**Kick-off memo: quick-action pipe clamp for lighting hangers**

Riggers in film and television studios hang lamps from a fixed grid of horizontal pipes. They work on ladders, often one-handed, and re-hang dozens of lamps between scenes. We need a pipe clamp that holds a lamp's vertical drop tube on the grid and can be moved quickly without tools.

**It must fit**
- Grid pipes of 25 to 55 mm outside diameter.
- Vertical drop tubes of 25 to 35 mm, wall 1.5 mm. They are locked at any height, and surplus tube must be able to run up past the grid pipe.
- In place of the drop tube, a horizontal tube of 16 to 30 mm, or a lamp spigot of 16 or 28 mm.
- A steel safety cable, as house rules require.

**Targets**
- Rated load 50 kg on the drop tube. Neither clamp nor tube may yield at twice that.
- Tightened by hand, it must not turn round any pipe in the range under the rated load.
- It stays on the pipe by itself before it is tightened.
- One hand closes and tightens it in 10 seconds, whatever the pipe.
- Anything a thumb must press to open it takes 20 N at most.
- A strong hand puts up to 8 N m on a large grip and 5 N m on a small one. The clamp must survive both.
- Mass at most 1.4 kg.
- At most 90 mm long along the pipe, controls included, as lamps hang close together.

**Environment:** dry studios, warm near the lamps, with knocks and drops in transport. Large surfaces are dull black against stray reflections.

**Volume:** 3,000 a year.

**Making:** we are a medium-sized rigging hardware firm with machining, sheet metal, welding and assembly. Regular suppliers do castings, forgings, mouldings, extrusions, springs, heat treatment and coating, and we buy standard fasteners.

# The design

**What the clamp has to withstand**

The rated load is 50 × 9.81 = 490 N, and 980 N when doubled. The hand loads the clamp far more than the lamp does. On an M12 screw at friction 0.15, 8 N m gives 8,000 / (1.23 mm thread + 0.60 mm shoulder) = 4.4 kN. That force sizes the frame.

**Hanging beside the pipe**

1. **The tube hangs beside the pipe.** A tube directly below would put no turning moment on the clamp, but it could not run up past the pipe. I set the centres 65 mm apart. That leaves room for the tube's seat, a wall and the clamp's spine, which clears a 55 mm pipe by about 1.5 mm. The price is 490 N × 65 mm = 32 N m trying to turn the clamp.

2. **A fixed hook above, a moving jaw below.** The hook carries the weight directly, so the clamp hangs before it is tight. A hinged ring would need a hand to hold it up until it was latched. The hook's 120° V is square to the closing axis and centres every pipe on it. Its R10 root is smaller than the 12.5 mm radius of the smallest pipe, so that pipe also rests on the flanks. A lip reaches over 10 mm below the pipe's top. The open throat is about 60 mm.

3. **The closing axis leans 12°.** With an upright axis, an 80 mm knob would pass 7.5 mm from a 35 mm tube. Leaning outward, it keeps about 40 mm of finger room on the smallest pipe.

**Fast first, then tight**

4. **A ratchet closes and a screw tightens.** A 25 mm pipe needs 67.4 mm of jaw stroke, which is over 38 turns of an M12 screw alone. An over-centre lever would need resetting for each pipe size. So a toothed square sleeve slides up through a guide and a pawl holds it. Teeth at 4 mm pitch leave at most 4 / 1.75 = 2.3 turns to reach the pipe. The screw has 10.5 mm of feed from its starting position.

5. **The sleeve is the nut.** It is 16 mm square in a 16.3 mm guide, so it cannot turn with the knob. C45 steel takes a 27 mm thread at the lower end and hardened teeth above it. The thread stays soft and ends below the last tooth that bears.

6. **The pawl works as a strut.** The tooth flank slopes 35°, so the load passes on the sleeve's side of the pivot and draws the nose in. Friction can turn the load as far as the line from nose to pivot, 43.7° off the axis, so at 4.4 kN the pivot sees up to 4.4 / cos 43.7° = 6.1 kN. Over 6 mm of full-diameter pin in each cheek that is 6,100 / (2 × 6 × 5) = about 100 MPa.

7. **The jaw does not turn.** It is a 4 mm S355 plate with a 130° V, loose on the screw's tip. Its rear edge runs 0.4 mm from the milled spine, which keeps it in line with the pipe. A hardened washer takes the rubbing.

**Locking the tube at any height**

8. **A broad pad presses the tube into a 90° V.** A bare screw end would dent a 1.5 mm wall. The 34 mm pad stands still while an M10 stud turns inside it. Its face is a 90° V too, so friction acts on four lines and totals 2.83 × 0.15 of the pad force. Thus 490 N needs 1.15 kN, or about 1.5 N m on the wing knob, and 980 N needs 2.3 kN, or about 3.0 N m. A flat pad would need about 3.5 N m for 980 N, and much over 3 N m on its single line can dent the wall. A 35 mm tube touches the V 17.5 × sin 45° = 12.4 mm off centre, which would be near the rim of a 28 mm pad.

9. **The same pad serves the cross hole.** The hole has its own V at the front and passes a 30 mm tube. The pad travels 18.2 mm inward from a 35 mm tube. A 25 mm tube needs 14.1 mm and a 16 mm spigot, which rests on the flat floor of the pad's V, about 16.5 mm. The price of the V is that a finger must turn it level for a cross tube and upright for a drop tube. Left crosswise, the pad still tightens, but on two lands only 2 mm long, which can dent the tube even at the rated load. Fully backed off, the pad clears a 35 mm tube whichever way it stands.

**One casting for the frame**

10. **The body is A356 aluminium, heat treated to T6.** A welded steel frame with the same walls would weigh nearly three times as much. The arm's inner corner is estimated at up to 140 MPa under 8 N m, against a yield of about 185 MPa, so the temper is needed. The casting includes the safety cable loop, 12 × 8 mm in section.

**How each piece is made at 3,000 a year**

- **Body:** gravity die cast, parted on its middle plane with 2° of draft. A sand core forms the channel, whose seat reliefs no straight core pin could leave. Block walls are 4.75 mm at the sides and 5 mm at the rear. The hook's V, spine, guide, pawl slot and the holes for stud, dowel and spring are machined after heat treatment. The body is then powder coated, with the fits masked, and laser marked through the coat beside the cable loop: CLAMP CABLE ONLY.
- **Sleeve:** sawn from square bar, turned, bored, tapped, milled, hardened at the teeth and phosphated.
- **Clamp screw and lock stud:** turned from bar, as the volume is too low for heading dies. The screw is 23MnB4, blackened; the stud is C45, zinc plated.
- **Jaw:** laser cut, formed in one press stroke, pierced afterwards so that the hole stays round, and powder coated.
- **Pawl:** investment cast 42CrMo4, reamed, hardened and blackened.
- **Knobs:** gravity die cast A356, bored, cross drilled and powder coated.
- **Pad:** turned from free-cutting steel, milled to its V and zinc plated.
- **Spring:** coiled from 0.7 mm wire.
- **Bought:** 5 × 24 mm dowel, two 3 mm grooved pins, thrust washer, M4 × 8 button-head screw and snap ring.

**Order of assembly**

1. Screw the stud through the rear boss. Put the snap ring in the pad, lower the pad down the channel and snap it on the stud's point.
2. Fit the wing knob and drive its pin.
3. Put the spring and pawl in the arm.
4. Hold the pawl back, slide the sleeve in from below and press in the pivot.
5. Run the clamp screw up through the sleeve. Add the greased washer, the jaw with its long leg to the spine, and the M4 screw with thread lock.
6. Fit the T-knob and drive its pin.
7. Hang the clamp on a pipe and proof load it.

**Check against the brief**

The model does not yet have the serrated steel faces called for below: its hook and jaw are smooth. Nor does it have the marking beside the cable loop.

| Target | Verdict |
| --- | --- |
| Pipes 25 to 55 mm | Met; the jaw has 2.8 mm of stroke left on the smallest. |
| Drop tubes, cross tubes and spigots | Met; the pad's least spare travel is about 1.7 mm, on the 16 mm spigot. Turning the pad's V by finger is to be tried on a ladder, as a pad left crosswise can dent the tube. Longer lands for that position must be worked out before release. |
| Tube runs past the pipe | Met; the channel is open at the top, and any tube passes at least 18 mm beside any pipe. |
| Safety cable | Loop provided, strength to be tested. It is estimated to start yielding locally at 3.6 kN, which a falling 50 kg lamp can exceed, and it cannot catch a lamp whose clamp leaves the pipe. The lamp's cable must therefore go round the grid pipe, rigged short at every height, and the body is marked beside the loop for the clamp's own cable only. A drop test with a 50 kg lamp and the most slack house rules allow must show that the lamp's cable holds. |
| 50 kg, no yield at twice that | To be tested. Holding 980 N takes 980 / (2.83 × 0.15) = 2.3 kN on the pad, or about 3.0 N m. Each line of its V then presses with 2.3 × 0.71 = 1.6 kN, against the 2.3 kN on a flat pad's single line above which the 1.5 mm wall can dent. A dent test must confirm this. A strong hand's 5 N m puts 3.8 × 0.71 = 2.7 kN on each line and can still dent the tube, so a torque limit in the wing knob, or longer lands on pad and seat, must be worked out before release. Hook and frame to be proof loaded. |
| No turning round the pipe | Missed in part. At 8 N m a 50 mm pipe resists about 39 N m against the load's 32. Pipes under about 40 mm slip, and so does a 50 mm pipe below about 6.5 N m. The lamp then swings under the pipe, about 4° on a 1 m hanger. This is the price of the offset and smooth jaws. Before release hook and jaw need serrated steel faces, which may mark the pipes. Still to be worked out are the shape of the teeth, how a steel face is held in the aluminium hook, and what marks the studios accept. Tests must show that they hold a 25 mm pipe when an ordinary hand tightens them; even at 8 N m that takes friction of 32 N m / (2.26 × 4.4 kN × 12.5 mm) = 0.26. |
| Stays on before tightening | Met with a lamp hanging from it. A bare clamp tilts toward its lip, so its hold against knocks is to be tested. |
| Closed and tight in 10 s | To be tested; one push and 2.3 turns at most to reach the pipe. |
| Thumb force 20 N | Met; about 8.5 N fully pressed, with the tooth unloaded. |
| 8 and 5 N m by hand | To be tested. The margin in the arm allows no wrench on the knob. |
| Mass 1.4 kg | Met as drawn at about 1.29 kg, though above the 1.1 kg I aimed for. That leaves 0.11 kg for the steel faces, so the clamp must be weighed with them. |
| 90 mm along the pipe | Met; the T-knob sweeps 80 mm. |
| Dull black | Met on the large surfaces; the stud, pad and knob pins are zinc plated. |
| Warmth, knocks and drops | Not shown. The heat at the clamp must be measured and compared with what the T6 temper bears, and the clamp dropped on its knobs and cable loop. |

design.py (build123d, millimetres) builds the pieces and their assembly, and ends with product, the parts list, where each made piece names the folder of its shop programs. Its other words: bodies: what moves as one, the first standing still; joins: how the copies of a body hold; joints: a tree, each at 0 in the pose drawn; after: joints that move first; holds_by: the pair that keeps a setting, or hand, or load; lifts_off: kept on by its weight, or free to be pulled out; flexible: thin and springy; stops: copies that meet at the end of a range; couples: gears, screws, belts and cables; followers: pushed along until they touch; springs: their two ends; order: each copy with the way it comes from, and how far; show: about six seconds of the product at work; stands: false if it is held, hung or bolted down; mounted: what a wall, door or bench holds; comes_out: pulls right out; along: threaded on before the wire is fixed; tube: a soft hose that may be pinched shut; prop: only held or worked on; carries: the load of its use; yearly: how many are made in a year; spec: the ratings, loads, sizes and flows of such a product; aside: pushed off its place meanwhile.

FILE: design.py
"""Quick-action pipe clamp for a lighting hanger: pipes 25 to 55 mm, drop tubes 25 to 35 mm, 50 kg."""
from functools import cache
from math import asin, cos, degrees, radians, sin, sqrt, tan

from build123d import *


# What the clamp holds
PIPE_D, PIPE_WALL, PIPE_ENDS = 50, 2, (-160, 290)
TUBE_D, TUBE_WALL, TUBE_ENDS = 35, 1.5, (-315, 135)

# Body: x toward the hook and y up, from where tube and lock stud cross; outlines are (x, y, corner radius) on the parting
DRAFT, EDGE_R, BLEND_R = 2, 2.5, 3
PIPE_X, PIPE_Y = 65, 14
LEAN = 12  # of the screw's axis, which runs through the pipe's centre; u is across it, w along it
BLOCK_W, BLOCK_CORNER_R, FRONT_X, REAR_X, WAIST_X, BOTTOM_Y = 51, 8, 28, -45, -28, -62
BLOCK = [(FRONT_X, BOTTOM_Y), (FRONT_X, 62), (REAR_X, 47, 18), (REAR_X, -19, 10), (WAIST_X, -32, 8), (WAIST_X, BOTTOM_Y, 11)]
CHANNEL_W, CHANNEL_R, SEAT_SLOPE = 41.5, 4, 45  # V-seat for the tube
CHANNEL_REAR_X, CHANNEL_WAIST_X = REAR_X + 5, WAIST_X + 5
RELIEF_X, RELIEF_RAMP, RELIEFS = 22.5, 20, [(BOTTOM_Y, -2), (2, 54)]  # the seat is left at both ends and opposite the pad
CROSS_R, CROSS_X = 17, -7.5  # the cross hole narrows to a V-seat at the front
CROSS_HOLE = [(CROSS_X - CROSS_R, -CROSS_R, CROSS_R - 0.5), (-1, -CROSS_R, 14), (7.5, -11.5, 3), (12.5, 0, 6), (7.5, 11.5, 3), (-1, CROSS_R, 14), (CROSS_X - CROSS_R, CROSS_R, CROSS_R - 0.5)]
HOOK_SLOPE, HOOK_R, HOOK_STOCK = 30, 10, 2  # a V square to the screw, which centres every pipe on it
FLANK_END, THROAT_R = -17, 8.5  # behind the V the throat is relieved for the jaw's rear leg
LIP_U, LIP_SLOPE, HOOK_REACH = 20.5, 54, 28.5  # the lip keeps the open clamp on the pipe
BACK_SLOPE, BACK_R, HOOK_T, HOOK_TAPER = 40, 29, 10, 8
RIB_W = 9
RIB = [(16, 34), (40, 34), (65, 47), (93, 29), (95.5, 33), (88.5, 60.5, 25), (16, 58)]
ARM_W, ARM_EDGE_R, BOSS_TOP, BOSS_BOTTOM = 32, 2, -72, -101.5
SPINE_U, SPINE_R, SPINE_STOCK = -29, 14, 1.6  # milled flat, as it keeps the jaw square to the pipe
LOOP_W, LOOP_T, LOOP_X, LOOP_Y, LOOP_R = 12, 8, -54.5, -60.5, 29  # safety cable loop
LOCK_BOSS_X = -56
LOCK_BOSS = [(REAR_X + 2, 0), (REAR_X + 2, 17), (REAR_X - 0.5, 11.5, 7), (LOCK_BOSS_X + 0.5, 9, 2), (LOCK_BOSS_X, 0)]
GUIDE_W = 16.3  # square, with play for the sleeve
CORNER_FRONT, CORNER_REAR = 6, 8  # the cutter runs into the guide's corners: aslant at the front, sideways at the rear
FLARE_L, FLARE_SLOPE, FLARE_R = 8, 8, 5  # the guide's front wall falls back at the top, so that the sleeve bears opposite the pawl and not on the rim
PIVOT_U, PIVOT_W, PIVOT_L, RECESS_R, RECESS_EDGE_R = -17.5, -91, 24, 7, 1
PIVOT_D, PIVOT_CHAMFER, PIVOT_HOLE = 5, 0.8, 4.98  # the dowel shows its end face only; reamed 5 P7
SLOT_W, SLOT_REAR, SLOT_R, SLOT_STEP = 10.4, -29.5, 3, -94

# Toothed sleeve and clamp screw
SLEEVE_W, SLEEVE_L, SLEEVE_TOP, SLEEVE_END_D, SLEEVE_CHAMFER = 16, 94, -77, 17.5, 3
NECK_D, NECK_L, COLLAR_D, COLLAR_L = 15.5, 8.5, 16.5, 0.8  # the thin ring at the neck is turned in one with it
SLIDE = 70.2  # past a 25 mm pipe, until the jaw meets the hook
SLEEVE_BORE, NUT_L = 10.2, 27  # the thread ends below the last tooth that bears
TEETH, TOOTH_PITCH, TOOTH_DEPTH, FIRST_TOOTH = 21, 4, 1.4, 2.75
TOOTH_FLANK, ROOT_R = 35, 0.5  # the load passes between pivot and sleeve, and draws the pawl in
SCREW_D, SCREW_PITCH = 12, 1.75  # ISO metric M12
SCREW_L, THREAD_L, SHANK_D = 115.5, 25, 9.8  # inside the sleeve
TIP_D, TIP_PLAY, WASHER_D, WASHER_T = 6, 0.3, 12, 1.2  # the tip is longer than washer and jaw, which stays free
KEEPER_D, KEEPER_PITCH, KEEPER_L, KEEPER_HEAD_D, KEEPER_HEAD_L, KEEPER_KEY = 4, 0.7, 8, 7.6, 2.2, 2.5  # ISO 7380 M4
KEEPER_TAP_L, KEEPER_DRILL_L = 9.5, 12
FIT, KNOB_GAP = 0.1, 0.5  # a knob's play on its spigot and to the shoulder, so that the pin alone places it
THREAD_LEAD, END_CHAMFER = 0.75, 0.5

# Jaw: z from the underside of its seat
JAW_T, JAW_W, JAW_SLOPE, JAW_BEND_R, JAW_VEE, JAW_CORNER_R = 4, 38, 25, 8, 6, 2
JAW_FRONT, JAW_REAR, JAW_GAP = 22.5, 27, 0.4  # the rear leg runs along the spine
JAW_DISH_R, JAW_DISH_SLOPE = 6, 60
JAW_FLAT_R, JAW_HOLE = 5.2, 6.3

# Pawl: about its pivot
PAWL_W, TAB_W = 10, 14
RELEASE, OVERTRAVEL = 12, 5.5  # degrees until the pawl meets the body: pressed, and with no sleeve before its nose
PAWL_BORE, PAWL_BELLY, NOSE_Y, NOSE_LAND, NOSE_FACE, NOSE_BITE = 5.1, 6.5, 11, 0.3, 1.7, 1
NOSE_X = -PIVOT_U - SLEEVE_W / 2 + NOSE_BITE
TAB_X, TAB_TOP, TAB_BOTTOM, THUMB_TOP = -18, -4.5, -21.5, -8
GRIPS, GRIP_PITCH, GRIP_R = 5, 2, 0.6
SPRING_ANGLE, SPRING_ARM, SPRING_SEAT, PIP_D, PIP_L, POCKET_D = 138, 6, 5.5, 2.8, 2, 5
SPRING_D, SPRING_WIRE, SPRING_COILS, SPRING_L, SPRING_FREE = 4.5, 0.7, 11, 16, 20

# Knobs: z from the hub's face
T_HUB_D, T_HUB_L, T_SPAN, T_WIDE, T_END, T_HIGH, T_CROWN, T_PIN_Z, T_PIN_L, T_TURN = 21, 30, 80, 27, 14, 20, 2, 20, 22, -63
T_BORE, T_BORE_L = 10, 28
WING_HUB_D, WING_HUB_L, WING_SPAN, WING_WIDE, WING_END, WING_HIGH, WING_PIN_Z, WING_PIN_L = 17, 7, 60, 24, 10, 15, 3.8, 16
WING_BORE, WING_BORE_L = 8, 15
KNOB_DRAFT, PIN_D = 3, 3

# Tube lock
PAD_D, PAD_L, PAD_CHAMFER = 34, 20, 1
PAD_VEE, PAD_FLOOR = 6, 4.5  # a 90° V: the height where its flanks would meet, and half the width of its flat floor, which only rods under 22 mm touch
STUD_D, STUD_PITCH, STUD_L = 10, 1.5, 42.5  # ISO metric M10
STUD_TIP_D, STUD_TIP_L, STUD_LAND_D, STUD_LEAD = 8, 7.5, 5.5, 30  # a thrust point after DIN 6332, which turns on the floor of the pad's bore
PAD_BORE, PAD_BORE_L = 8.2, 7
RING_WIRE, RING_GAP, RING_Z, RING_ROOM, GROOVE_W = 0.8, 2, 3, 9.8, 1.2  # DIN 7993 A8, in grooves of point and pad

# Worked out
APEX_W = PIPE_D / 2 / cos(radians(HOOK_SLOPE))
ROOF_W, LIP_W = (APEX_W - abs(u) * tan(radians(HOOK_SLOPE)) for u in (FLANK_END, LIP_U))
HOOK_SEAT = [(FLANK_END, ROOF_W, 5), (0, APEX_W, HOOK_R), (LIP_U, LIP_W, HOOK_R)]
TIP_L = WASHER_T + JAW_T + TIP_PLAY
PAD_Z, LEAD_L = STUD_TIP_L - PAD_BORE_L, (STUD_TIP_D - STUD_LAND_D) / 2 / tan(radians(STUD_LEAD))
SEAT_X = TUBE_D / 2 / cos(radians(SEAT_SLOPE))
FLANK_RISE = tan(radians(TOOTH_FLANK))
BROW = (NOSE_X - NOSE_FACE, NOSE_Y + NOSE_FACE * FLANK_RISE)
SLOT_ROOF = PIVOT_W + BROW[0] * sin(radians(RELEASE)) + BROW[1] * cos(radians(RELEASE))  # stops the pressed pawl
FLARE_U = GUIDE_W / 2 + FLARE_L * tan(radians(FLARE_SLOPE)) - FLARE_R
JAW_AT = BOSS_TOP - JAW_DISH_R + sqrt(JAW_DISH_R**2 - (GUIDE_W / 2 - JAW_FLAT_R) ** 2)  # its seat lies in the guide's mouth
SCREW_AXIS = Location((PIPE_X, PIPE_Y, 0), LEAN) * Rotation(-90, 0, 0)
PAWL_AT = SCREW_AXIS * Location((PIVOT_U, 0, PIVOT_W), (90, 0, 0))
SPRING_AT = Rotation(0, 0, SPRING_ANGLE) * Location((SPRING_SEAT, -SPRING_ARM, 0), (0, 90, 0))
UP = (Align.CENTER, Align.CENTER, Align.MIN)
DOWN = (Align.CENTER, Align.CENTER, Align.MAX)


def lean(u, w, *radius):
    """A corner of the body, given across and along the screw."""
    a = radians(LEAN)
    return (PIPE_X + u * cos(a) - w * sin(a), PIPE_Y + u * sin(a) + w * cos(a), *radius)


def hook_back(x, *radius):
    """A corner of the hook's back, at x from the pipe's centre."""
    a = radians(BACK_SLOPE)
    return (PIPE_X + x, PIPE_Y + (PIPE_D / 2 + HOOK_T) / cos(a) - abs(x) * tan(a), *radius)


def lip(u):
    return LIP_W - (u - LIP_U) * tan(radians(LIP_SLOPE))


def outline(corners):
    """A face from corners (x, y) or (x, y, radius)."""
    with BuildSketch(mode=Mode.PRIVATE) as sketch:
        Polygon(*[c[:2] for c in corners], align=None)
        for x, y, *radius in corners:
            if radius:
                fillet(sketch.vertices().sort_by_distance((x, y))[0], radius[0])
    return sketch.face() if sketch.face().normal_at().Z > 0 else -sketch.face()


def drafted(corners, height, angle=DRAFT):
    """An outline raised from the parting, with draft."""
    with BuildPart(mode=Mode.PRIVATE) as slab:
        extrude(outline(corners), height)
        draft(slab.faces() - slab.faces().filter_by(Plane.XY), Plane.XY, angle)
    return slab.part


def near(builder, *points):
    return [builder.edges().sort_by_distance(p)[0] for p in points]


def blend(builder, piece, radius):
    """Adds a piece to the half casting and fillets the seam."""
    before = builder.part
    add(piece)
    fillet([e for e in new_edges(before, piece, combined=builder.part) if e.center().Z > 0.01], radius)


def half_hook():
    with BuildPart() as hook:
        seat = [lean(u, w - HOOK_STOCK, r) for u, w, r in [(FLANK_END - 7, ROOF_W, THROAT_R), *HOOK_SEAT, (HOOK_REACH, lip(HOOK_REACH), 3)]]
        inside = [(16, -6), (FRONT_X - 1, -1, 8), *seat]
        outside = [hook_back(HOOK_REACH + 6, 4), hook_back(0, BACK_R), (35, 38, 10), (21, 52), (16, 52)]
        add(drafted(inside + outside, BLOCK_W / 2))
        split(bisect_by=Plane((16, 0, BLOCK_W / 2)).rotated((0, HOOK_TAPER, 0)), keep=Keep.BOTTOM)
        fillet(near(hook, (*hook_back(0), BLOCK_W / 2)), EDGE_R)
        with BuildPart(mode=Mode.PRIVATE) as rib:
            extrude(outline(RIB), RIB_W / 2, taper=DRAFT)
            fillet(near(rib, (PIPE_X, 60, RIB_W / 2)), 2)
        blend(hook, rib.part, BLEND_R + 1)
    return hook.part


def half_arm():
    with BuildPart() as arm:
        nose, spine = ARM_W / 2, SPINE_U + SPINE_STOCK
        extrude(outline([(12, BOTTOM_Y + 5), (40, -66, 25), lean(-33.5, -94, 4), lean(-25, BOSS_BOTTOM, 14), lean(nose, BOSS_BOTTOM), lean(nose, BOSS_TOP),
                         lean(spine, BOSS_TOP, SPINE_R), lean(spine, 24, 4), (12, 30)]), ARM_W / 2, taper=DRAFT)
        fillet(near(arm, (*lean(nose, PIVOT_W), ARM_W / 2)), ARM_W / 2 - 1)
        fillet(near(arm, (*lean(spine, -30), ARM_W / 2), (*lean(-10, BOSS_BOTTOM), ARM_W / 2)), ARM_EDGE_R)
        recess = [lean(PIVOT_U - RECESS_R - 14, BOSS_BOTTOM - 2), lean(PIVOT_U + RECESS_R, BOSS_BOTTOM - 2), lean(PIVOT_U + RECESS_R, PIVOT_W + RECESS_R, 6),
                  lean(PIVOT_U - RECESS_R + 1, PIVOT_W + RECESS_R, 6), lean(PIVOT_U - RECESS_R, PIVOT_W - 4, 4), lean(PIVOT_U - RECESS_R - 14, PIVOT_W - 4)]
        with BuildPart(Plane.XY.offset(PIVOT_L / 2), mode=Mode.SUBTRACT) as pocket:
            add(drafted(recess, ARM_W / 2, -4 * DRAFT))
            fillet(pocket.faces().sort_by(Axis.Z)[0].edges().filter_by(lambda e: e.length < 12), ARM_EDGE_R)
        fillet(near(arm, (*lean(PIVOT_U, PIVOT_W + RECESS_R), ARM_W / 2)), RECESS_EDGE_R)
    return arm.part


def half_loop():
    with BuildPart() as loop:
        extrude(outline([(-15, 0), (LOOP_X, 0), (LOOP_X, LOOP_Y, LOOP_R), (-15, LOOP_Y)]), LOOP_W / 2, taper=DRAFT)
        eye = [(LOOP_X + LOOP_T, -17, 2), (LOOP_X + LOOP_T, -42, LOOP_R - LOOP_T), (-34, LOOP_Y + LOOP_T, 7), (-20, -38, 2), (-20, -30, 2)]
        add(drafted(eye, LOOP_W / 2, -DRAFT), mode=Mode.SUBTRACT)
        fillet(loop.faces().sort_by(Axis.Z)[-1].edges(), 1.8)
    return loop.part


@cache
def body_outside():
    """What the two die halves form."""
    arm, hook, loop = half_arm(), half_hook(), half_loop()
    boss = revolve(outline(LOCK_BOSS), Axis.X, 180)
    with BuildPart() as body:
        extrude(outline(BLOCK), BLOCK_W / 2, taper=DRAFT)
        fillet(near(body, (FRONT_X, 0, BLOCK_W / 2)), BLOCK_CORNER_R)
        fillet(near(body, (REAR_X, 0, BLOCK_W / 2)), EDGE_R)
        for piece, radius in (arm, BLEND_R), (hook, 2), (loop, BLEND_R), (boss, 2):
            blend(body, piece, radius)
        add(drafted(CROSS_HOLE, BLOCK_W, -DRAFT), mode=Mode.SUBTRACT)
        mirror(about=Plane.XY)
    return body.part


@cache
def channel(reach=85):
    """The tube's channel: deep at the top, for the pad."""
    with BuildPart() as room:
        side = [(FRONT_X, -reach), (FRONT_X, reach), (CHANNEL_REAR_X, reach), (CHANNEL_REAR_X, -17.5, 4), (CHANNEL_WAIST_X, -30, 12), (CHANNEL_WAIST_X, -reach)]
        add(drafted(side, CHANNEL_W / 2))
        fillet(near(room, (CHANNEL_REAR_X, 20, CHANNEL_W / 2)), EDGE_R)
        mirror(about=Plane.XY)
        corner = SEAT_X - CHANNEL_W / 2 * tan(radians(SEAT_SLOPE))
        plan = [(REAR_X, -CHANNEL_W / 2), (corner, -CHANNEL_W / 2, CHANNEL_R), (SEAT_X, 0, 2 * CHANNEL_R), (corner, CHANNEL_W / 2, CHANNEL_R), (REAR_X, CHANNEL_W / 2)]
        extrude(Plane.XZ * outline(plan), reach, both=True, mode=Mode.INTERSECT)
        for low, high in RELIEFS:
            with BuildPart() as relief:
                add(drafted([(0, low), (RELIEF_X, low + RELIEF_RAMP, 8), (RELIEF_X, high - RELIEF_RAMP, 8), (0, high)], CHANNEL_W / 2))
                fillet(near(relief, (FRONT_X, (low + high) / 2, CHANNEL_W / 2)), CHANNEL_R)
                mirror(about=Plane.XY)
    return room.part


def throat():
    """What is milled to size: the spine, and the hook's V and lip."""
    mouth, floor = HOOK_REACH + 15, BOSS_TOP + SPINE_STOCK / 2
    return outline([lean(*corner) for corner in [(SPINE_U, floor, SPINE_R), (SPINE_U, ROOF_W, THROAT_R), *HOOK_SEAT, (mouth, lip(mouth)), (mouth, floor)]])


def make_body():
    outside, room = body_outside(), channel()
    with BuildPart() as body:
        add(outside)
        add(room, mode=Mode.SUBTRACT)
        extrude(throat(), BLOCK_W, both=True, mode=Mode.SUBTRACT)
        underside = Plane(SCREW_AXIS).offset(BOSS_BOTTOM - 1)
        with BuildSketch(underside):
            Rectangle(GUIDE_W, GUIDE_W)
            with Locations([(u, side * v) for side in (1, -1) for u, v in ((CORNER_FRONT, CORNER_FRONT), (SLOT_R - GUIDE_W / 2, CORNER_REAR))]):
                Circle(SLOT_R)
        extrude(amount=BOSS_TOP - BOSS_BOTTOM + 2, mode=Mode.SUBTRACT)
        with BuildSketch(Plane(SCREW_AXIS).offset(BOSS_TOP)):
            with Locations((FLARE_U, 0)):
                SlotOverall(SLEEVE_W, 2 * FLARE_R, rotation=90)
        extrude(amount=-FLARE_L - 1, taper=FLARE_SLOPE, mode=Mode.SUBTRACT)
        for rear, roof in (SLOT_REAR, SLOT_ROOF), (SLOT_REAR - 10, SLOT_STEP):
            with BuildSketch(underside):
                with Locations((rear / 2, 0)):
                    RectangleRounded(-rear, SLOT_W, SLOT_R)
            extrude(amount=roof - BOSS_BOTTOM + 1, mode=Mode.SUBTRACT)
        with Locations(PAWL_AT):
            Cylinder(PIVOT_HOLE / 2, ARM_W, mode=Mode.SUBTRACT)
        with Locations(PAWL_AT * SPRING_AT):
            Cylinder(POCKET_D / 2, SPRING_L, align=UP, mode=Mode.SUBTRACT)
        with Locations(Location((CHANNEL_REAR_X + 1, 0, 0), (0, -90, 0))):
            Cylinder(STUD_D / 2, 20, align=UP, mode=Mode.SUBTRACT)
    return body.part


def make_sleeve():
    face = -SLEEVE_W / 2
    groove = outline([(face + TOOTH_DEPTH, 0, ROOT_R), (face, TOOTH_DEPTH * FLANK_RISE), (face, -TOOTH_DEPTH / FLANK_RISE)])
    with BuildPart() as sleeve:
        Cylinder(SLEEVE_END_D / 2 + SLEEVE_CHAMFER, SLEEVE_L, align=DOWN)
        chamfer(sleeve.edges().filter_by(GeomType.CIRCLE), SLEEVE_CHAMFER)
        Cylinder(COLLAR_D / 2, SLEEVE_L + COLLAR_L, align=DOWN)
        Cylinder(NECK_D / 2, SLEEVE_L + NECK_L, align=DOWN)
        chamfer(sleeve.edges().sort_by(Axis.Z)[0], END_CHAMFER)
        Box(SLEEVE_W, SLEEVE_W, SLEEVE_L + NECK_L, align=DOWN, mode=Mode.INTERSECT)
        with BuildSketch(Plane.XZ):
            with Locations([(0, -FIRST_TOOTH - i * TOOTH_PITCH) for i in range(TEETH)]):
                add(groove)
        extrude(amount=SLEEVE_W, both=True, mode=Mode.SUBTRACT)
        Hole(SLEEVE_BORE / 2)
        with Locations((0, 0, -SLEEVE_L - NECK_L)):
            Cylinder(SCREW_D / 2, NUT_L, align=UP, mode=Mode.SUBTRACT)
    return sleeve.part


def cross_hole(z):
    with Locations(Location((0, 0, z), (0, 90, 0))):
        Cylinder(PIN_D / 2, T_WIDE, mode=Mode.SUBTRACT)


def make_clamp_screw():
    with BuildPart() as screw:
        with Locations((0, 0, -SCREW_L)):
            Cylinder(SCREW_D / 2, THREAD_L, align=UP)
            chamfer(screw.edges().filter_by(GeomType.CIRCLE), THREAD_LEAD)
            Cylinder(SHANK_D / 2, SCREW_L, align=UP)
            Cylinder((T_BORE - FIT) / 2, T_BORE_L - 1, align=DOWN)
        Cylinder(TIP_D / 2, TIP_L, align=UP)
        chamfer(screw.edges().sort_by(Axis.Z)[0], END_CHAMFER)
        with Locations((0, 0, TIP_L)):
            CounterBoreHole((KEEPER_D - KEEPER_PITCH) / 2, KEEPER_D / 2, KEEPER_TAP_L, KEEPER_DRILL_L)
        cross_hole(-SCREW_L - KNOB_GAP - T_PIN_Z)
    return screw.part


def make_thrust_washer():
    with BuildPart() as washer:
        Cylinder(WASHER_D / 2, WASHER_T, align=UP)
        Hole((TIP_D + FIT) / 2)
    return washer.part


def make_jaw_screw():
    with BuildPart() as screw:
        Cylinder(KEEPER_HEAD_D / 2, KEEPER_HEAD_L, align=UP)
        fillet(screw.edges().sort_by(Axis.Z)[-1], KEEPER_HEAD_L - 0.3)
        with BuildSketch(Plane.XY.offset(KEEPER_HEAD_L)):
            RegularPolygon(KEEPER_KEY / 2, 6, major_radius=False)
        extrude(amount=-0.6 * KEEPER_HEAD_L, mode=Mode.SUBTRACT)
        Cylinder(KEEPER_D / 2, KEEPER_L, align=DOWN)
        chamfer(screw.edges().sort_by(Axis.Z)[0], END_CHAMFER)
    return screw.part

def jaw_form(depth, reach=40):
    """All that lies above one face of the jaw: the lower at depth 0, the upper at JAW_T."""
    slope, dish = radians(JAW_SLOPE), radians(JAW_DISH_SLOPE)
    apex = JAW_VEE - (JAW_T - depth) / cos(slope)
    corner = JAW_FLAT_R + (JAW_DISH_R - depth) * tan(dish / 2)
    with BuildPart() as form:
        vee = [(0, apex, JAW_BEND_R + JAW_T - depth), (reach, apex + reach * tan(slope)), (reach, 30), (-reach, 30), (-reach, apex + reach * tan(slope))]
        extrude(Plane.XZ * outline(vee), reach, both=True)
        revolve(Plane.XZ * outline([(0, depth), (corner, depth, JAW_DISH_R - depth), (corner + 20 / tan(dish), depth + 20), (0, depth + 20)]))
    return form.part


FRONT_LEG, REAR_LEG = (reach / cos(radians(JAW_SLOPE)) for reach in (JAW_FRONT, JAW_REAR))


def make_jaw():
    lower, upper = jaw_form(0), jaw_form(JAW_T)
    front, rear = JAW_FRONT + JAW_T * sin(radians(JAW_SLOPE)) - 0.1, SPINE_U + JAW_GAP
    with BuildPart() as jaw:
        add(lower)
        add(upper, mode=Mode.SUBTRACT)
        with BuildSketch():
            with Locations(((front + rear) / 2, 0)):
                RectangleRounded(front - rear, JAW_W, JAW_CORNER_R)
        extrude(amount=REAR_LEG, mode=Mode.INTERSECT)
        for side, leg in (1, FRONT_LEG), (-1, REAR_LEG):
            split(bisect_by=Plane((0, 0, JAW_VEE)).rotated((0, side * (90 - JAW_SLOPE), 0)).offset(leg), keep=Keep.BOTTOM)
        Hole(JAW_HOLE / 2)
    return jaw.part


def pawl_back(y, *radius):
    """A corner on the face that the spring presses."""
    a = radians(SPRING_ANGLE)
    return ((SPRING_SEAT - y * sin(a)) / cos(a), y, *radius)

def pawl_blank():
    with BuildPart() as pawl:
        nose = [(PAWL_BELLY, NOSE_Y / 2, 5), (NOSE_X, NOSE_Y - NOSE_LAND), (NOSE_X, NOSE_Y), BROW]
        tab = [(TAB_X, TAB_TOP, 1.5), (TAB_X, TAB_BOTTOM, 2.5), (-9, TAB_BOTTOM + 2, 10), (PAWL_BELLY, -3, 6)]
        lever = outline([*nose, pawl_back(BROW[1], 1), pawl_back(0, 3), (pawl_back(0)[0], TAB_TOP, 1), *tab])
        extrude(lever, PAWL_W / 2, both=True)
        extrude(lever & outline([(TAB_X, THUMB_TOP, 1), (TAB_X, TAB_BOTTOM), (0, TAB_BOTTOM), (0, THUMB_TOP - 7)]), TAB_W / 2, both=True)
        with Locations((TAB_X, (THUMB_TOP + TAB_BOTTOM) / 2)):
            with GridLocations(0, GRIP_PITCH, 1, GRIPS):
                Cylinder(GRIP_R, TAB_W, mode=Mode.SUBTRACT)
        with Locations(SPRING_AT):
            Cone(PIP_D / 2, PIP_D / 2 - 0.3, PIP_L, align=UP)
    return pawl.part


def make_pawl():
    blank = pawl_blank()
    with BuildPart() as pawl:
        add(blank)
        Hole(PAWL_BORE / 2)
    return pawl.part


def make_spring():
    with BuildPart() as spring:
        Cylinder(SPRING_D / 2, SPRING_L, align=UP)
        Hole(SPRING_D / 2 - SPRING_WIRE)
    return spring.part


def hub(d, length):
    """A knob's hub, from its face at z = 0 down into the grip."""
    with BuildPart(mode=Mode.PRIVATE) as cone:
        Cone(d / 2 + length * tan(radians(KNOB_DRAFT)), d / 2, length, align=DOWN)
        fillet(cone.edges().sort_by(Axis.Z)[-1], 1.5)
    return cone.part


T_PARTING, WING_PARTING = -T_HUB_L - T_HIGH / 2, -WING_HUB_L - WING_HIGH / 2


def t_knob_blank():
    half = T_SPAN / 2
    with BuildPart() as bar:
        side = [(half, T_END / 2, T_END / 2 - 0.2), (0, T_WIDE / 2 + 2.5, 100), (-half, T_END / 2, T_END / 2 - 0.2)]
        add(drafted(side + [(-x, -y, r) for x, y, r in side], T_HIGH / 2, KNOB_DRAFT))
        crown = half**2 / (2 * T_CROWN)
        with Locations(Location((0, 0, T_HIGH / 2 - crown), (90, 0, 0))):
            Cylinder(crown, 2 * T_WIDE, mode=Mode.INTERSECT)
        fillet(bar.faces().sort_by(Axis.Z)[-1].edges(), EDGE_R)
        mirror(about=Plane.XY)
    with BuildPart() as knob:
        add(Pos(0, 0, T_PARTING) * bar.part)
        add(hub(T_HUB_D, T_HUB_L + 3))
    return knob.part


def wing_knob_blank():
    half = WING_SPAN / 2
    with BuildPart() as wings:
        side = [(half, WING_END / 2, 2.5), (0.6 * half, WING_END / 2 - 0.5, 25), (0, WING_WIDE / 2 + 1, 16), (-0.6 * half, WING_END / 2 - 0.5, 25), (-half, WING_END / 2, 2.5)]
        add(drafted(side + [(-x, -y, r) for x, y, r in side], WING_HIGH / 2, KNOB_DRAFT))
        fillet(wings.faces().sort_by(Axis.Z)[-1].edges(), 1.5)
        mirror(about=Plane.XY)
    with BuildPart() as knob:
        add(Location((0, 0, WING_PARTING), 90) * wings.part)
        add(hub(WING_HUB_D, WING_HUB_L + 3))
        fillet(near(knob, (0, -WING_HUB_D / 2, -WING_HUB_L)), 1.5)
    return knob.part


def bored(blank, d, depth, pin_z):
    with BuildPart() as knob:
        add(blank)
        Hole(d / 2, depth)
        cross_hole(-pin_z)
    return knob.part


def make_t_knob():
    return bored(t_knob_blank(), T_BORE, T_BORE_L, T_PIN_Z)


def make_wing_knob():
    return bored(wing_knob_blank(), WING_BORE, WING_BORE_L, WING_PIN_Z)


def make_lock_stud():
    with BuildPart() as stud:
        Cylinder(STUD_D / 2, STUD_L, align=DOWN)
        chamfer(stud.edges().filter_by(GeomType.CIRCLE), THREAD_LEAD)
        Cylinder(STUD_TIP_D / 2, STUD_TIP_L - LEAD_L, align=UP)
        with Locations((0, 0, STUD_TIP_L)):
            Cone(STUD_TIP_D / 2, STUD_LAND_D / 2, LEAD_L, align=DOWN)
        with BuildSketch(Plane.XZ):
            with Locations((STUD_TIP_D / 2, RING_Z)):
                Rectangle(RING_WIRE, GROOVE_W)
        revolve(mode=Mode.SUBTRACT)
        with Locations((0, 0, -STUD_L)):
            Cylinder((WING_BORE - FIT) / 2, WING_BORE_L - 1, align=DOWN)
        chamfer(stud.edges().sort_by(Axis.Z)[0], END_CHAMFER)
        cross_hole(-STUD_L - KNOB_GAP - WING_PIN_Z)
    return stud.part


def make_pad():
    with BuildPart() as pad:
        Cylinder(PAD_D / 2, PAD_L, align=UP)
        chamfer(pad.edges().filter_by(GeomType.CIRCLE), PAD_CHAMFER)
        vee = [(-PAD_FLOOR, PAD_VEE + PAD_FLOOR), (PAD_FLOOR, PAD_VEE + PAD_FLOOR), (PAD_L, PAD_VEE + PAD_L), (-PAD_L, PAD_VEE + PAD_L)]
        extrude(Plane.YZ * outline(vee), PAD_D, both=True, mode=Mode.SUBTRACT)
        Cylinder(PAD_BORE / 2, PAD_BORE_L, align=UP, mode=Mode.SUBTRACT)
        with Locations((0, 0, RING_Z - PAD_Z)):
            Cylinder(RING_ROOM / 2, GROOVE_W, mode=Mode.SUBTRACT)
    return pad.part


def make_snap_ring():
    gap = degrees(2 * asin(RING_GAP / STUD_TIP_D))
    with BuildPart() as ring:
        Torus(STUD_TIP_D / 2, RING_WIRE / 2, major_angle=360 - gap, rotation=(0, 0, gap / 2))
    return ring.part


def make_pin(d, length, bevel=0.3):
    with BuildPart() as pin:
        Cylinder(d / 2, length)
        chamfer(pin.edges().filter_by(GeomType.CIRCLE), bevel)
    return pin.part


def make_tube(d, wall, ends):
    with BuildPart() as tube:
        with BuildSketch(Plane.XY.offset(ends[0])):
            Circle(d / 2)
            Circle(d / 2 - wall, mode=Mode.SUBTRACT)
        extrude(amount=ends[1] - ends[0])
    return tube.part


# Places in the product
ORIGIN = Location((0, 0, -TUBE_ENDS[0]))
BODY = ORIGIN * Rotation(90, 0, 0)
AXIS = BODY * SCREW_AXIS
PAWL = BODY * PAWL_AT
JAW = AXIS * Pos(0, 0, JAW_AT)
SCREW = JAW * Location((0, 0, -WASHER_T), T_TURN)
T_KNOB = SCREW * Pos(0, 0, -SCREW_L - KNOB_GAP)
PAD = ORIGIN * Location((-SEAT_X - PAD_VEE, 0, 0), (0, 90, 0))
STUD = PAD * Pos(0, 0, -PAD_Z)
WING_KNOB = STUD * Pos(0, 0, -STUD_L - KNOB_GAP)
PIPE = ORIGIN * Location((PIPE_X, 0, PIPE_Y), (-90, 0, 0))

if __name__ == "__main__":
    assembly = Compound(children=[
        BODY * make_body(),  # Body-1
        AXIS * Pos(0, 0, SLEEVE_TOP) * make_sleeve(),  # Toothed sleeve-1
        SCREW * make_clamp_screw(),  # Clamp screw-1
        SCREW * make_thrust_washer(),  # Thrust washer-1
        JAW * make_jaw(),  # Jaw-1
        SCREW * Pos(0, 0, TIP_L) * make_jaw_screw(),  # Jaw screw, thread lock-1
        T_KNOB * make_t_knob(),  # T-knob-1
        T_KNOB * Location((0, 0, -T_PIN_Z), (0, 90, 0)) * make_pin(PIN_D, T_PIN_L),  # T-knob pin-1
        PAWL * make_pawl(),  # Pawl-1
        PAWL * make_pin(PIVOT_D, PIVOT_L, PIVOT_CHAMFER),  # Pawl pivot-1
        PAWL * SPRING_AT * make_spring(),  # Pawl spring-1
        STUD * make_lock_stud(),  # Lock stud-1
        PAD * make_pad(),  # Pressure pad-1
        STUD * Pos(0, 0, RING_Z) * make_snap_ring(),  # Snap ring-1
        WING_KNOB * make_wing_knob(),  # Wing knob-1
        WING_KNOB * Location((0, 0, -WING_PIN_Z), (0, 90, 0)) * make_pin(PIN_D, WING_PIN_L),  # Wing knob pin-1
        PIPE * make_tube(PIPE_D, PIPE_WALL, PIPE_ENDS),  # Pipe-1
        ORIGIN * make_tube(TUBE_D, TUBE_WALL, TUBE_ENDS),  # Drop tube-1
    ])


def at(place, *point):
    return list((place * Pos(*point)).position)


def way(place, *direction):
    return list((place * Pos(*direction)).position - place.position)


ALONG, BACK = way(AXIS, 0, 0, 1), way(AXIS, 0, 0, -1)
STROKE = -PIPE_D / 2 / cos(radians(JAW_SLOPE)) - JAW_VEE - JAW_AT  # until the jaw meets this pipe
FEED_OUT = JAW_AT - WASHER_T - SLEEVE_TOP
FEED_IN = SCREW_L + KNOB_GAP - SLEEVE_L - NECK_L - FEED_OUT
SHUT = STROKE // TOOTH_PITCH * TOOTH_PITCH  # the last click; the screw does the rest
LOCK_OUT = -SEAT_X - PAD_VEE - CHANNEL_REAR_X - PAD_D / 2 * tan(radians(DRAFT))
LOCK_IN = SEAT_X + PAD_VEE + PAD_Z + STUD_L + KNOB_GAP + LOCK_BOSS_X  # past a 25 mm tube, or a 16 mm spigot in the cross hole
SCREW_TURN, STUD_TURN = 360 / SCREW_PITCH, 360 / STUD_PITCH  # degrees a millimetre
OFF_PIPE, TUBE_OUT = [PIPE_ENDS[0] - 40, PIPE_ENDS[1] + 40], [-TUBE_ENDS[1] - 65, -TUBE_ENDS[0] + 65]
HALF_SHUT = {"slide": 5 * TOOTH_PITCH}

product = {
    "name": "Quick-action pipe clamp",
    "yearly": 3000,
    "pieces": {
        "Body": {"folder": "body", "material": "aluminium A356", "finish": "#232325 paint"},  # A356-T6
        "Toothed sleeve": {"folder": "sleeve", "material": "steel C45", "finish": "dark grey phosphated steel",
                           "threads": [{"male": False, "d": SCREW_D, "pitch": SCREW_PITCH, "from": [0, 0, -SLEEVE_L - NECK_L], "to": [0, 0, NUT_L - SLEEVE_L - NECK_L]}]},
        "Clamp screw": {"folder": "clamp_screw", "material": "bolt steel 23MnB4", "finish": "blackened steel",
                        "threads": [{"male": True, "d": SCREW_D, "pitch": SCREW_PITCH, "from": [0, 0, -SCREW_L], "to": [0, 0, THREAD_L - SCREW_L]},
                                    {"male": False, "d": KEEPER_D, "pitch": KEEPER_PITCH, "from": [0, 0, TIP_L], "to": [0, 0, TIP_L - KEEPER_TAP_L]}]},
        "Jaw": {"folder": "jaw", "material": "structural steel S355", "finish": "#232325 paint"},
        "T-knob": {"folder": "t_knob", "material": "aluminium A356", "finish": "#232325 paint"},
        "Pawl": {"folder": "pawl", "material": "alloy steel 42CrMo4", "finish": "blackened steel"},
        "Pawl spring": {"folder": "pawl_spring", "material": "spring steel", "finish": "spring steel"},
        "Lock stud": {"folder": "lock_stud", "material": "steel C45", "finish": "zinc steel",
                      "threads": [{"male": True, "d": STUD_D, "pitch": STUD_PITCH, "from": [0, 0, 0], "to": [0, 0, -STUD_L]}]},
        "Pressure pad": {"folder": "pad", "material": "free-cutting steel 11SMnPb30", "finish": "zinc steel"},
        "Wing knob": {"folder": "wing_knob", "material": "aluminium A356", "finish": "#232325 paint"},
        "T-knob pin": {"bought": "grooved pin ISO 8740 3 x 22", "material": "steel", "finish": "zinc steel", "grams": 1.2},
        "Wing knob pin": {"bought": "grooved pin ISO 8740 3 x 16", "material": "steel", "finish": "zinc steel", "grams": 0.9},
        "Pawl pivot": {"bought": "dowel pin ISO 8734 5 m6 x 24, hardened", "material": "hardened steel, 60 HRC", "finish": "ground steel", "grams": 3.7},
        "Thrust washer": {"bought": "support washer DIN 988 S 6 x 12 x 1.2, hardened, greased", "material": "spring steel", "finish": "steel", "grams": 0.8},
        "Jaw screw, thread lock": {"bought": "ISO7380 M4x8", "finish": "blackened steel"},  # class 10.9
        "Snap ring": {"bought": "round wire snap ring DIN 7993 A8, on a shaft 8, wire 0.8", "material": "spring steel", "finish": "steel, oiled", "grams": 0.09, "flexible": True},
        "Pipe": {"bought": "grid pipe 50 x 2", "material": "aluminium 6061-T6", "finish": "aluminium", "prop": True},
        "Drop tube": {"bought": "hanger tube 35 x 1.5", "material": "mild steel S235", "finish": "chrome", "prop": True},
    },
    "bodies": {
        "grid": ["Pipe-1"],
        "frame": ["Body-1", "Pawl pivot-1"],
        "sleeve": ["Toothed sleeve-1"],
        "jaw": ["Jaw-1"],
        "screw": ["Clamp screw-1", "Thrust washer-1", "Jaw screw, thread lock-1", "T-knob-1", "T-knob pin-1"],
        "pawl": ["Pawl-1"],
        "lock": ["Lock stud-1", "Snap ring-1", "Wing knob-1", "Wing knob pin-1"],
        "pad": ["Pressure pad-1"],
        "tube": ["Drop tube-1"],
    },
    # The knob pins grip by their raised grooves, which are not drawn
    "joins": [["Pawl pivot-1", "Body-1", "press"], ["T-knob pin-1", "T-knob-1", "press"], ["T-knob pin-1", "Clamp screw-1", "press"],
              ["Wing knob pin-1", "Wing knob-1", "press"], ["Wing knob pin-1", "Lock stud-1", "press"], ["Snap ring-1", "Lock stud-1", "snap"]],
    "joints": [
        # Open, the clamp also swings round the pipe and is unhooked sideways; shut, friction holds it
        {"name": "along", "type": "slide", "on": "grid", "moves": "frame", "at": at(PIPE, 0, 0, 0), "axis": way(PIPE, 0, 0, 1), "range": OFF_PIPE, "lifts_off": True, "comes_out": True},
        # Both ends of the slide shift by as much as the screw is fed
        {"name": "slide", "type": "slide", "on": "frame", "moves": "sleeve", "at": at(AXIS, 0, 0, PIVOT_W), "axis": ALONG, "range": [0, SLIDE], "after": {"along": OFF_PIPE[0]}, "holds_by": ["Pawl-1", "Toothed sleeve-1"]},
        # The screw turns in the jaw, whose rear edge on the spine keeps it from turning too
        {"name": "feed", "type": "slide", "on": "sleeve", "moves": "jaw", "at": at(JAW, 0, 0, 0), "axis": ALONG, "range": [-FEED_OUT, FEED_IN], "after": HALF_SHUT},
        {"name": "tighten", "type": "hinge", "on": "jaw", "moves": "screw", "at": at(JAW, 0, 0, 0), "axis": ALONG, "range": [-FEED_OUT * SCREW_TURN, FEED_IN * SCREW_TURN], "after": HALF_SHUT},
        {"name": "release", "type": "hinge", "on": "frame", "moves": "pawl", "at": at(PAWL, 0, 0, 0), "axis": way(PAWL, 0, 0, 1), "range": [-OVERTRAVEL, RELEASE]},
        {"name": "lock", "type": "screw", "on": "frame", "moves": "lock", "at": at(STUD, 0, 0, 0), "axis": way(STUD, 0, 0, 1), "pitch": STUD_PITCH, "range": [-LOCK_OUT * STUD_TURN, LOCK_IN * STUD_TURN], "after": {"height": TUBE_OUT[0]}},
        {"name": "swivel", "type": "hinge", "on": "lock", "moves": "pad", "at": at(PAD, 0, 0, 0), "axis": way(PAD, 0, 0, 1), "after": {"height": TUBE_OUT[0]}},
        {"name": "height", "type": "slide", "on": "frame", "moves": "tube", "at": at(ORIGIN, 0, 0, 0), "axis": [0, 0, 1], "range": TUBE_OUT, "comes_out": True, "after": {"lock": -360}, "holds_by": ["Pressure pad-1", "Drop tube-1"]},
    ],
    "couples": [{"follows": "feed", "drive": "tighten", "ratio": 1 / SCREW_TURN, "between": ["Toothed sleeve-1", "Clamp screw-1"]}],
    "followers": [{"joint": "release", "between": ["Pawl-1", "Toothed sleeve-1"], "toward": -1}],
    "stops": [{"joint": "slide", "at": 0, "between": ["Jaw-1", "Body-1"]},
              {"joint": "slide", "at": SLIDE, "between": ["Jaw-1", "Body-1"]},
              {"joint": "feed", "at": -FEED_OUT, "between": ["Thrust washer-1", "Toothed sleeve-1"]},
              {"joint": "feed", "at": FEED_IN, "between": ["T-knob-1", "Toothed sleeve-1"]},
              {"joint": "lock", "at": -LOCK_OUT * STUD_TURN, "between": ["Pressure pad-1", "Body-1"]},
              {"joint": "lock", "at": LOCK_IN * STUD_TURN, "between": ["Wing knob-1", "Body-1"]},
              {"joint": "release", "at": RELEASE, "between": ["Pawl-1", "Body-1"]}],
    "springs": [{"copy": "Pawl spring-1", "from": ["pawl", at(PAWL * SPRING_AT, 0, 0, 0)], "to": ["frame", at(PAWL * SPRING_AT, 0, 0, SPRING_L)]}],
    "order": [
        {"put": ["Body-1"]},
        {"put": ["Lock stud-1"], "from": way(STUD, 0, 0, -1), "travel": 35},
        {"group": "pad", "steps": [{"put": ["Pressure pad-1"]}, {"put": ["Snap ring-1"], "from": way(PAD, 0, 0, -1), "travel": 5}]},
        {"put": ["@pad"], "path": [way(PAD, 0, 0, 10), [0, 0, 85]]},
        {"put": ["Wing knob-1"], "from": way(STUD, 0, 0, -1), "travel": 20},
        {"put": ["Wing knob pin-1"], "from": way(WING_KNOB, 1, 0, 0), "travel": 20},
        {"put": ["Pawl spring-1"], "from": way(PAWL * SPRING_AT, 0, 0, -1), "travel": 45},
        {"put": ["Pawl-1"], "path": [way(PAWL * SPRING_AT, 0, 0, -3), way(AXIS, 0, 0, -30)]},
        {"put": ["Toothed sleeve-1"], "from": BACK, "travel": 30, "aside": {"Pawl-1": way(AXIS, -1.3, 0, -1.5)}},
        {"put": ["Pawl pivot-1"], "from": way(PAWL, 0, 0, 1), "travel": 30},
        {"put": ["Clamp screw-1"], "from": BACK, "travel": 120},
        {"put": ["Thrust washer-1"], "path": [way(AXIS, 0, 0, 20), way(AXIS, 60, 0, 0)]},
        {"put": ["Jaw-1"], "path": [way(AXIS, 0, 0, 20), way(AXIS, 60, 0, 0)]},
        {"put": ["Jaw screw, thread lock-1"], "path": [way(AXIS, 0, 0, 30), way(AXIS, 60, 0, 0)]},
        {"put": ["T-knob-1"], "from": BACK, "travel": 30},
        {"put": ["T-knob pin-1"], "from": way(T_KNOB, 1, 0, 0), "travel": 30},
        {"put": ["Pipe-1"], "path": [way(AXIS, 0, 0, -24), way(AXIS, 70, 0, 0)]},
        {"put": ["Drop tube-1"], "from": [0, 0, -1], "travel": 210},
    ],
    "show": [{"move": {"slide": SHUT}, "seconds": 1.5}, {"move": {"tighten": (STROKE - SHUT) * SCREW_TURN}, "seconds": 1.6}, {"move": {"lock": -360, "swivel": 360}, "seconds": 0.9},
             {"move": {"height": 60}, "seconds": 1.1}, {"move": {"lock": 0, "swivel": 0}, "seconds": 0.9}],
    "carries": [{"on": ["Drop tube-1"], "newtons": 490}],
    "stands": False,
    "mounted": ["Pipe-1"],
    "spec": {"grams": 1100,
             "work": [{"drive": "tighten", "by": "hand", "out": "feed", "travel": 2 * TOOTH_PITCH, "newtons": 1500}],
             "loads": [{"on": "Drop tube-1", "newtons": 490, "way": [0, 0, -1], "at": [0, 0, 0]}, {"joint": "tighten", "newton_metres": 8}, {"joint": "lock", "newton_metres": 5}]},
}
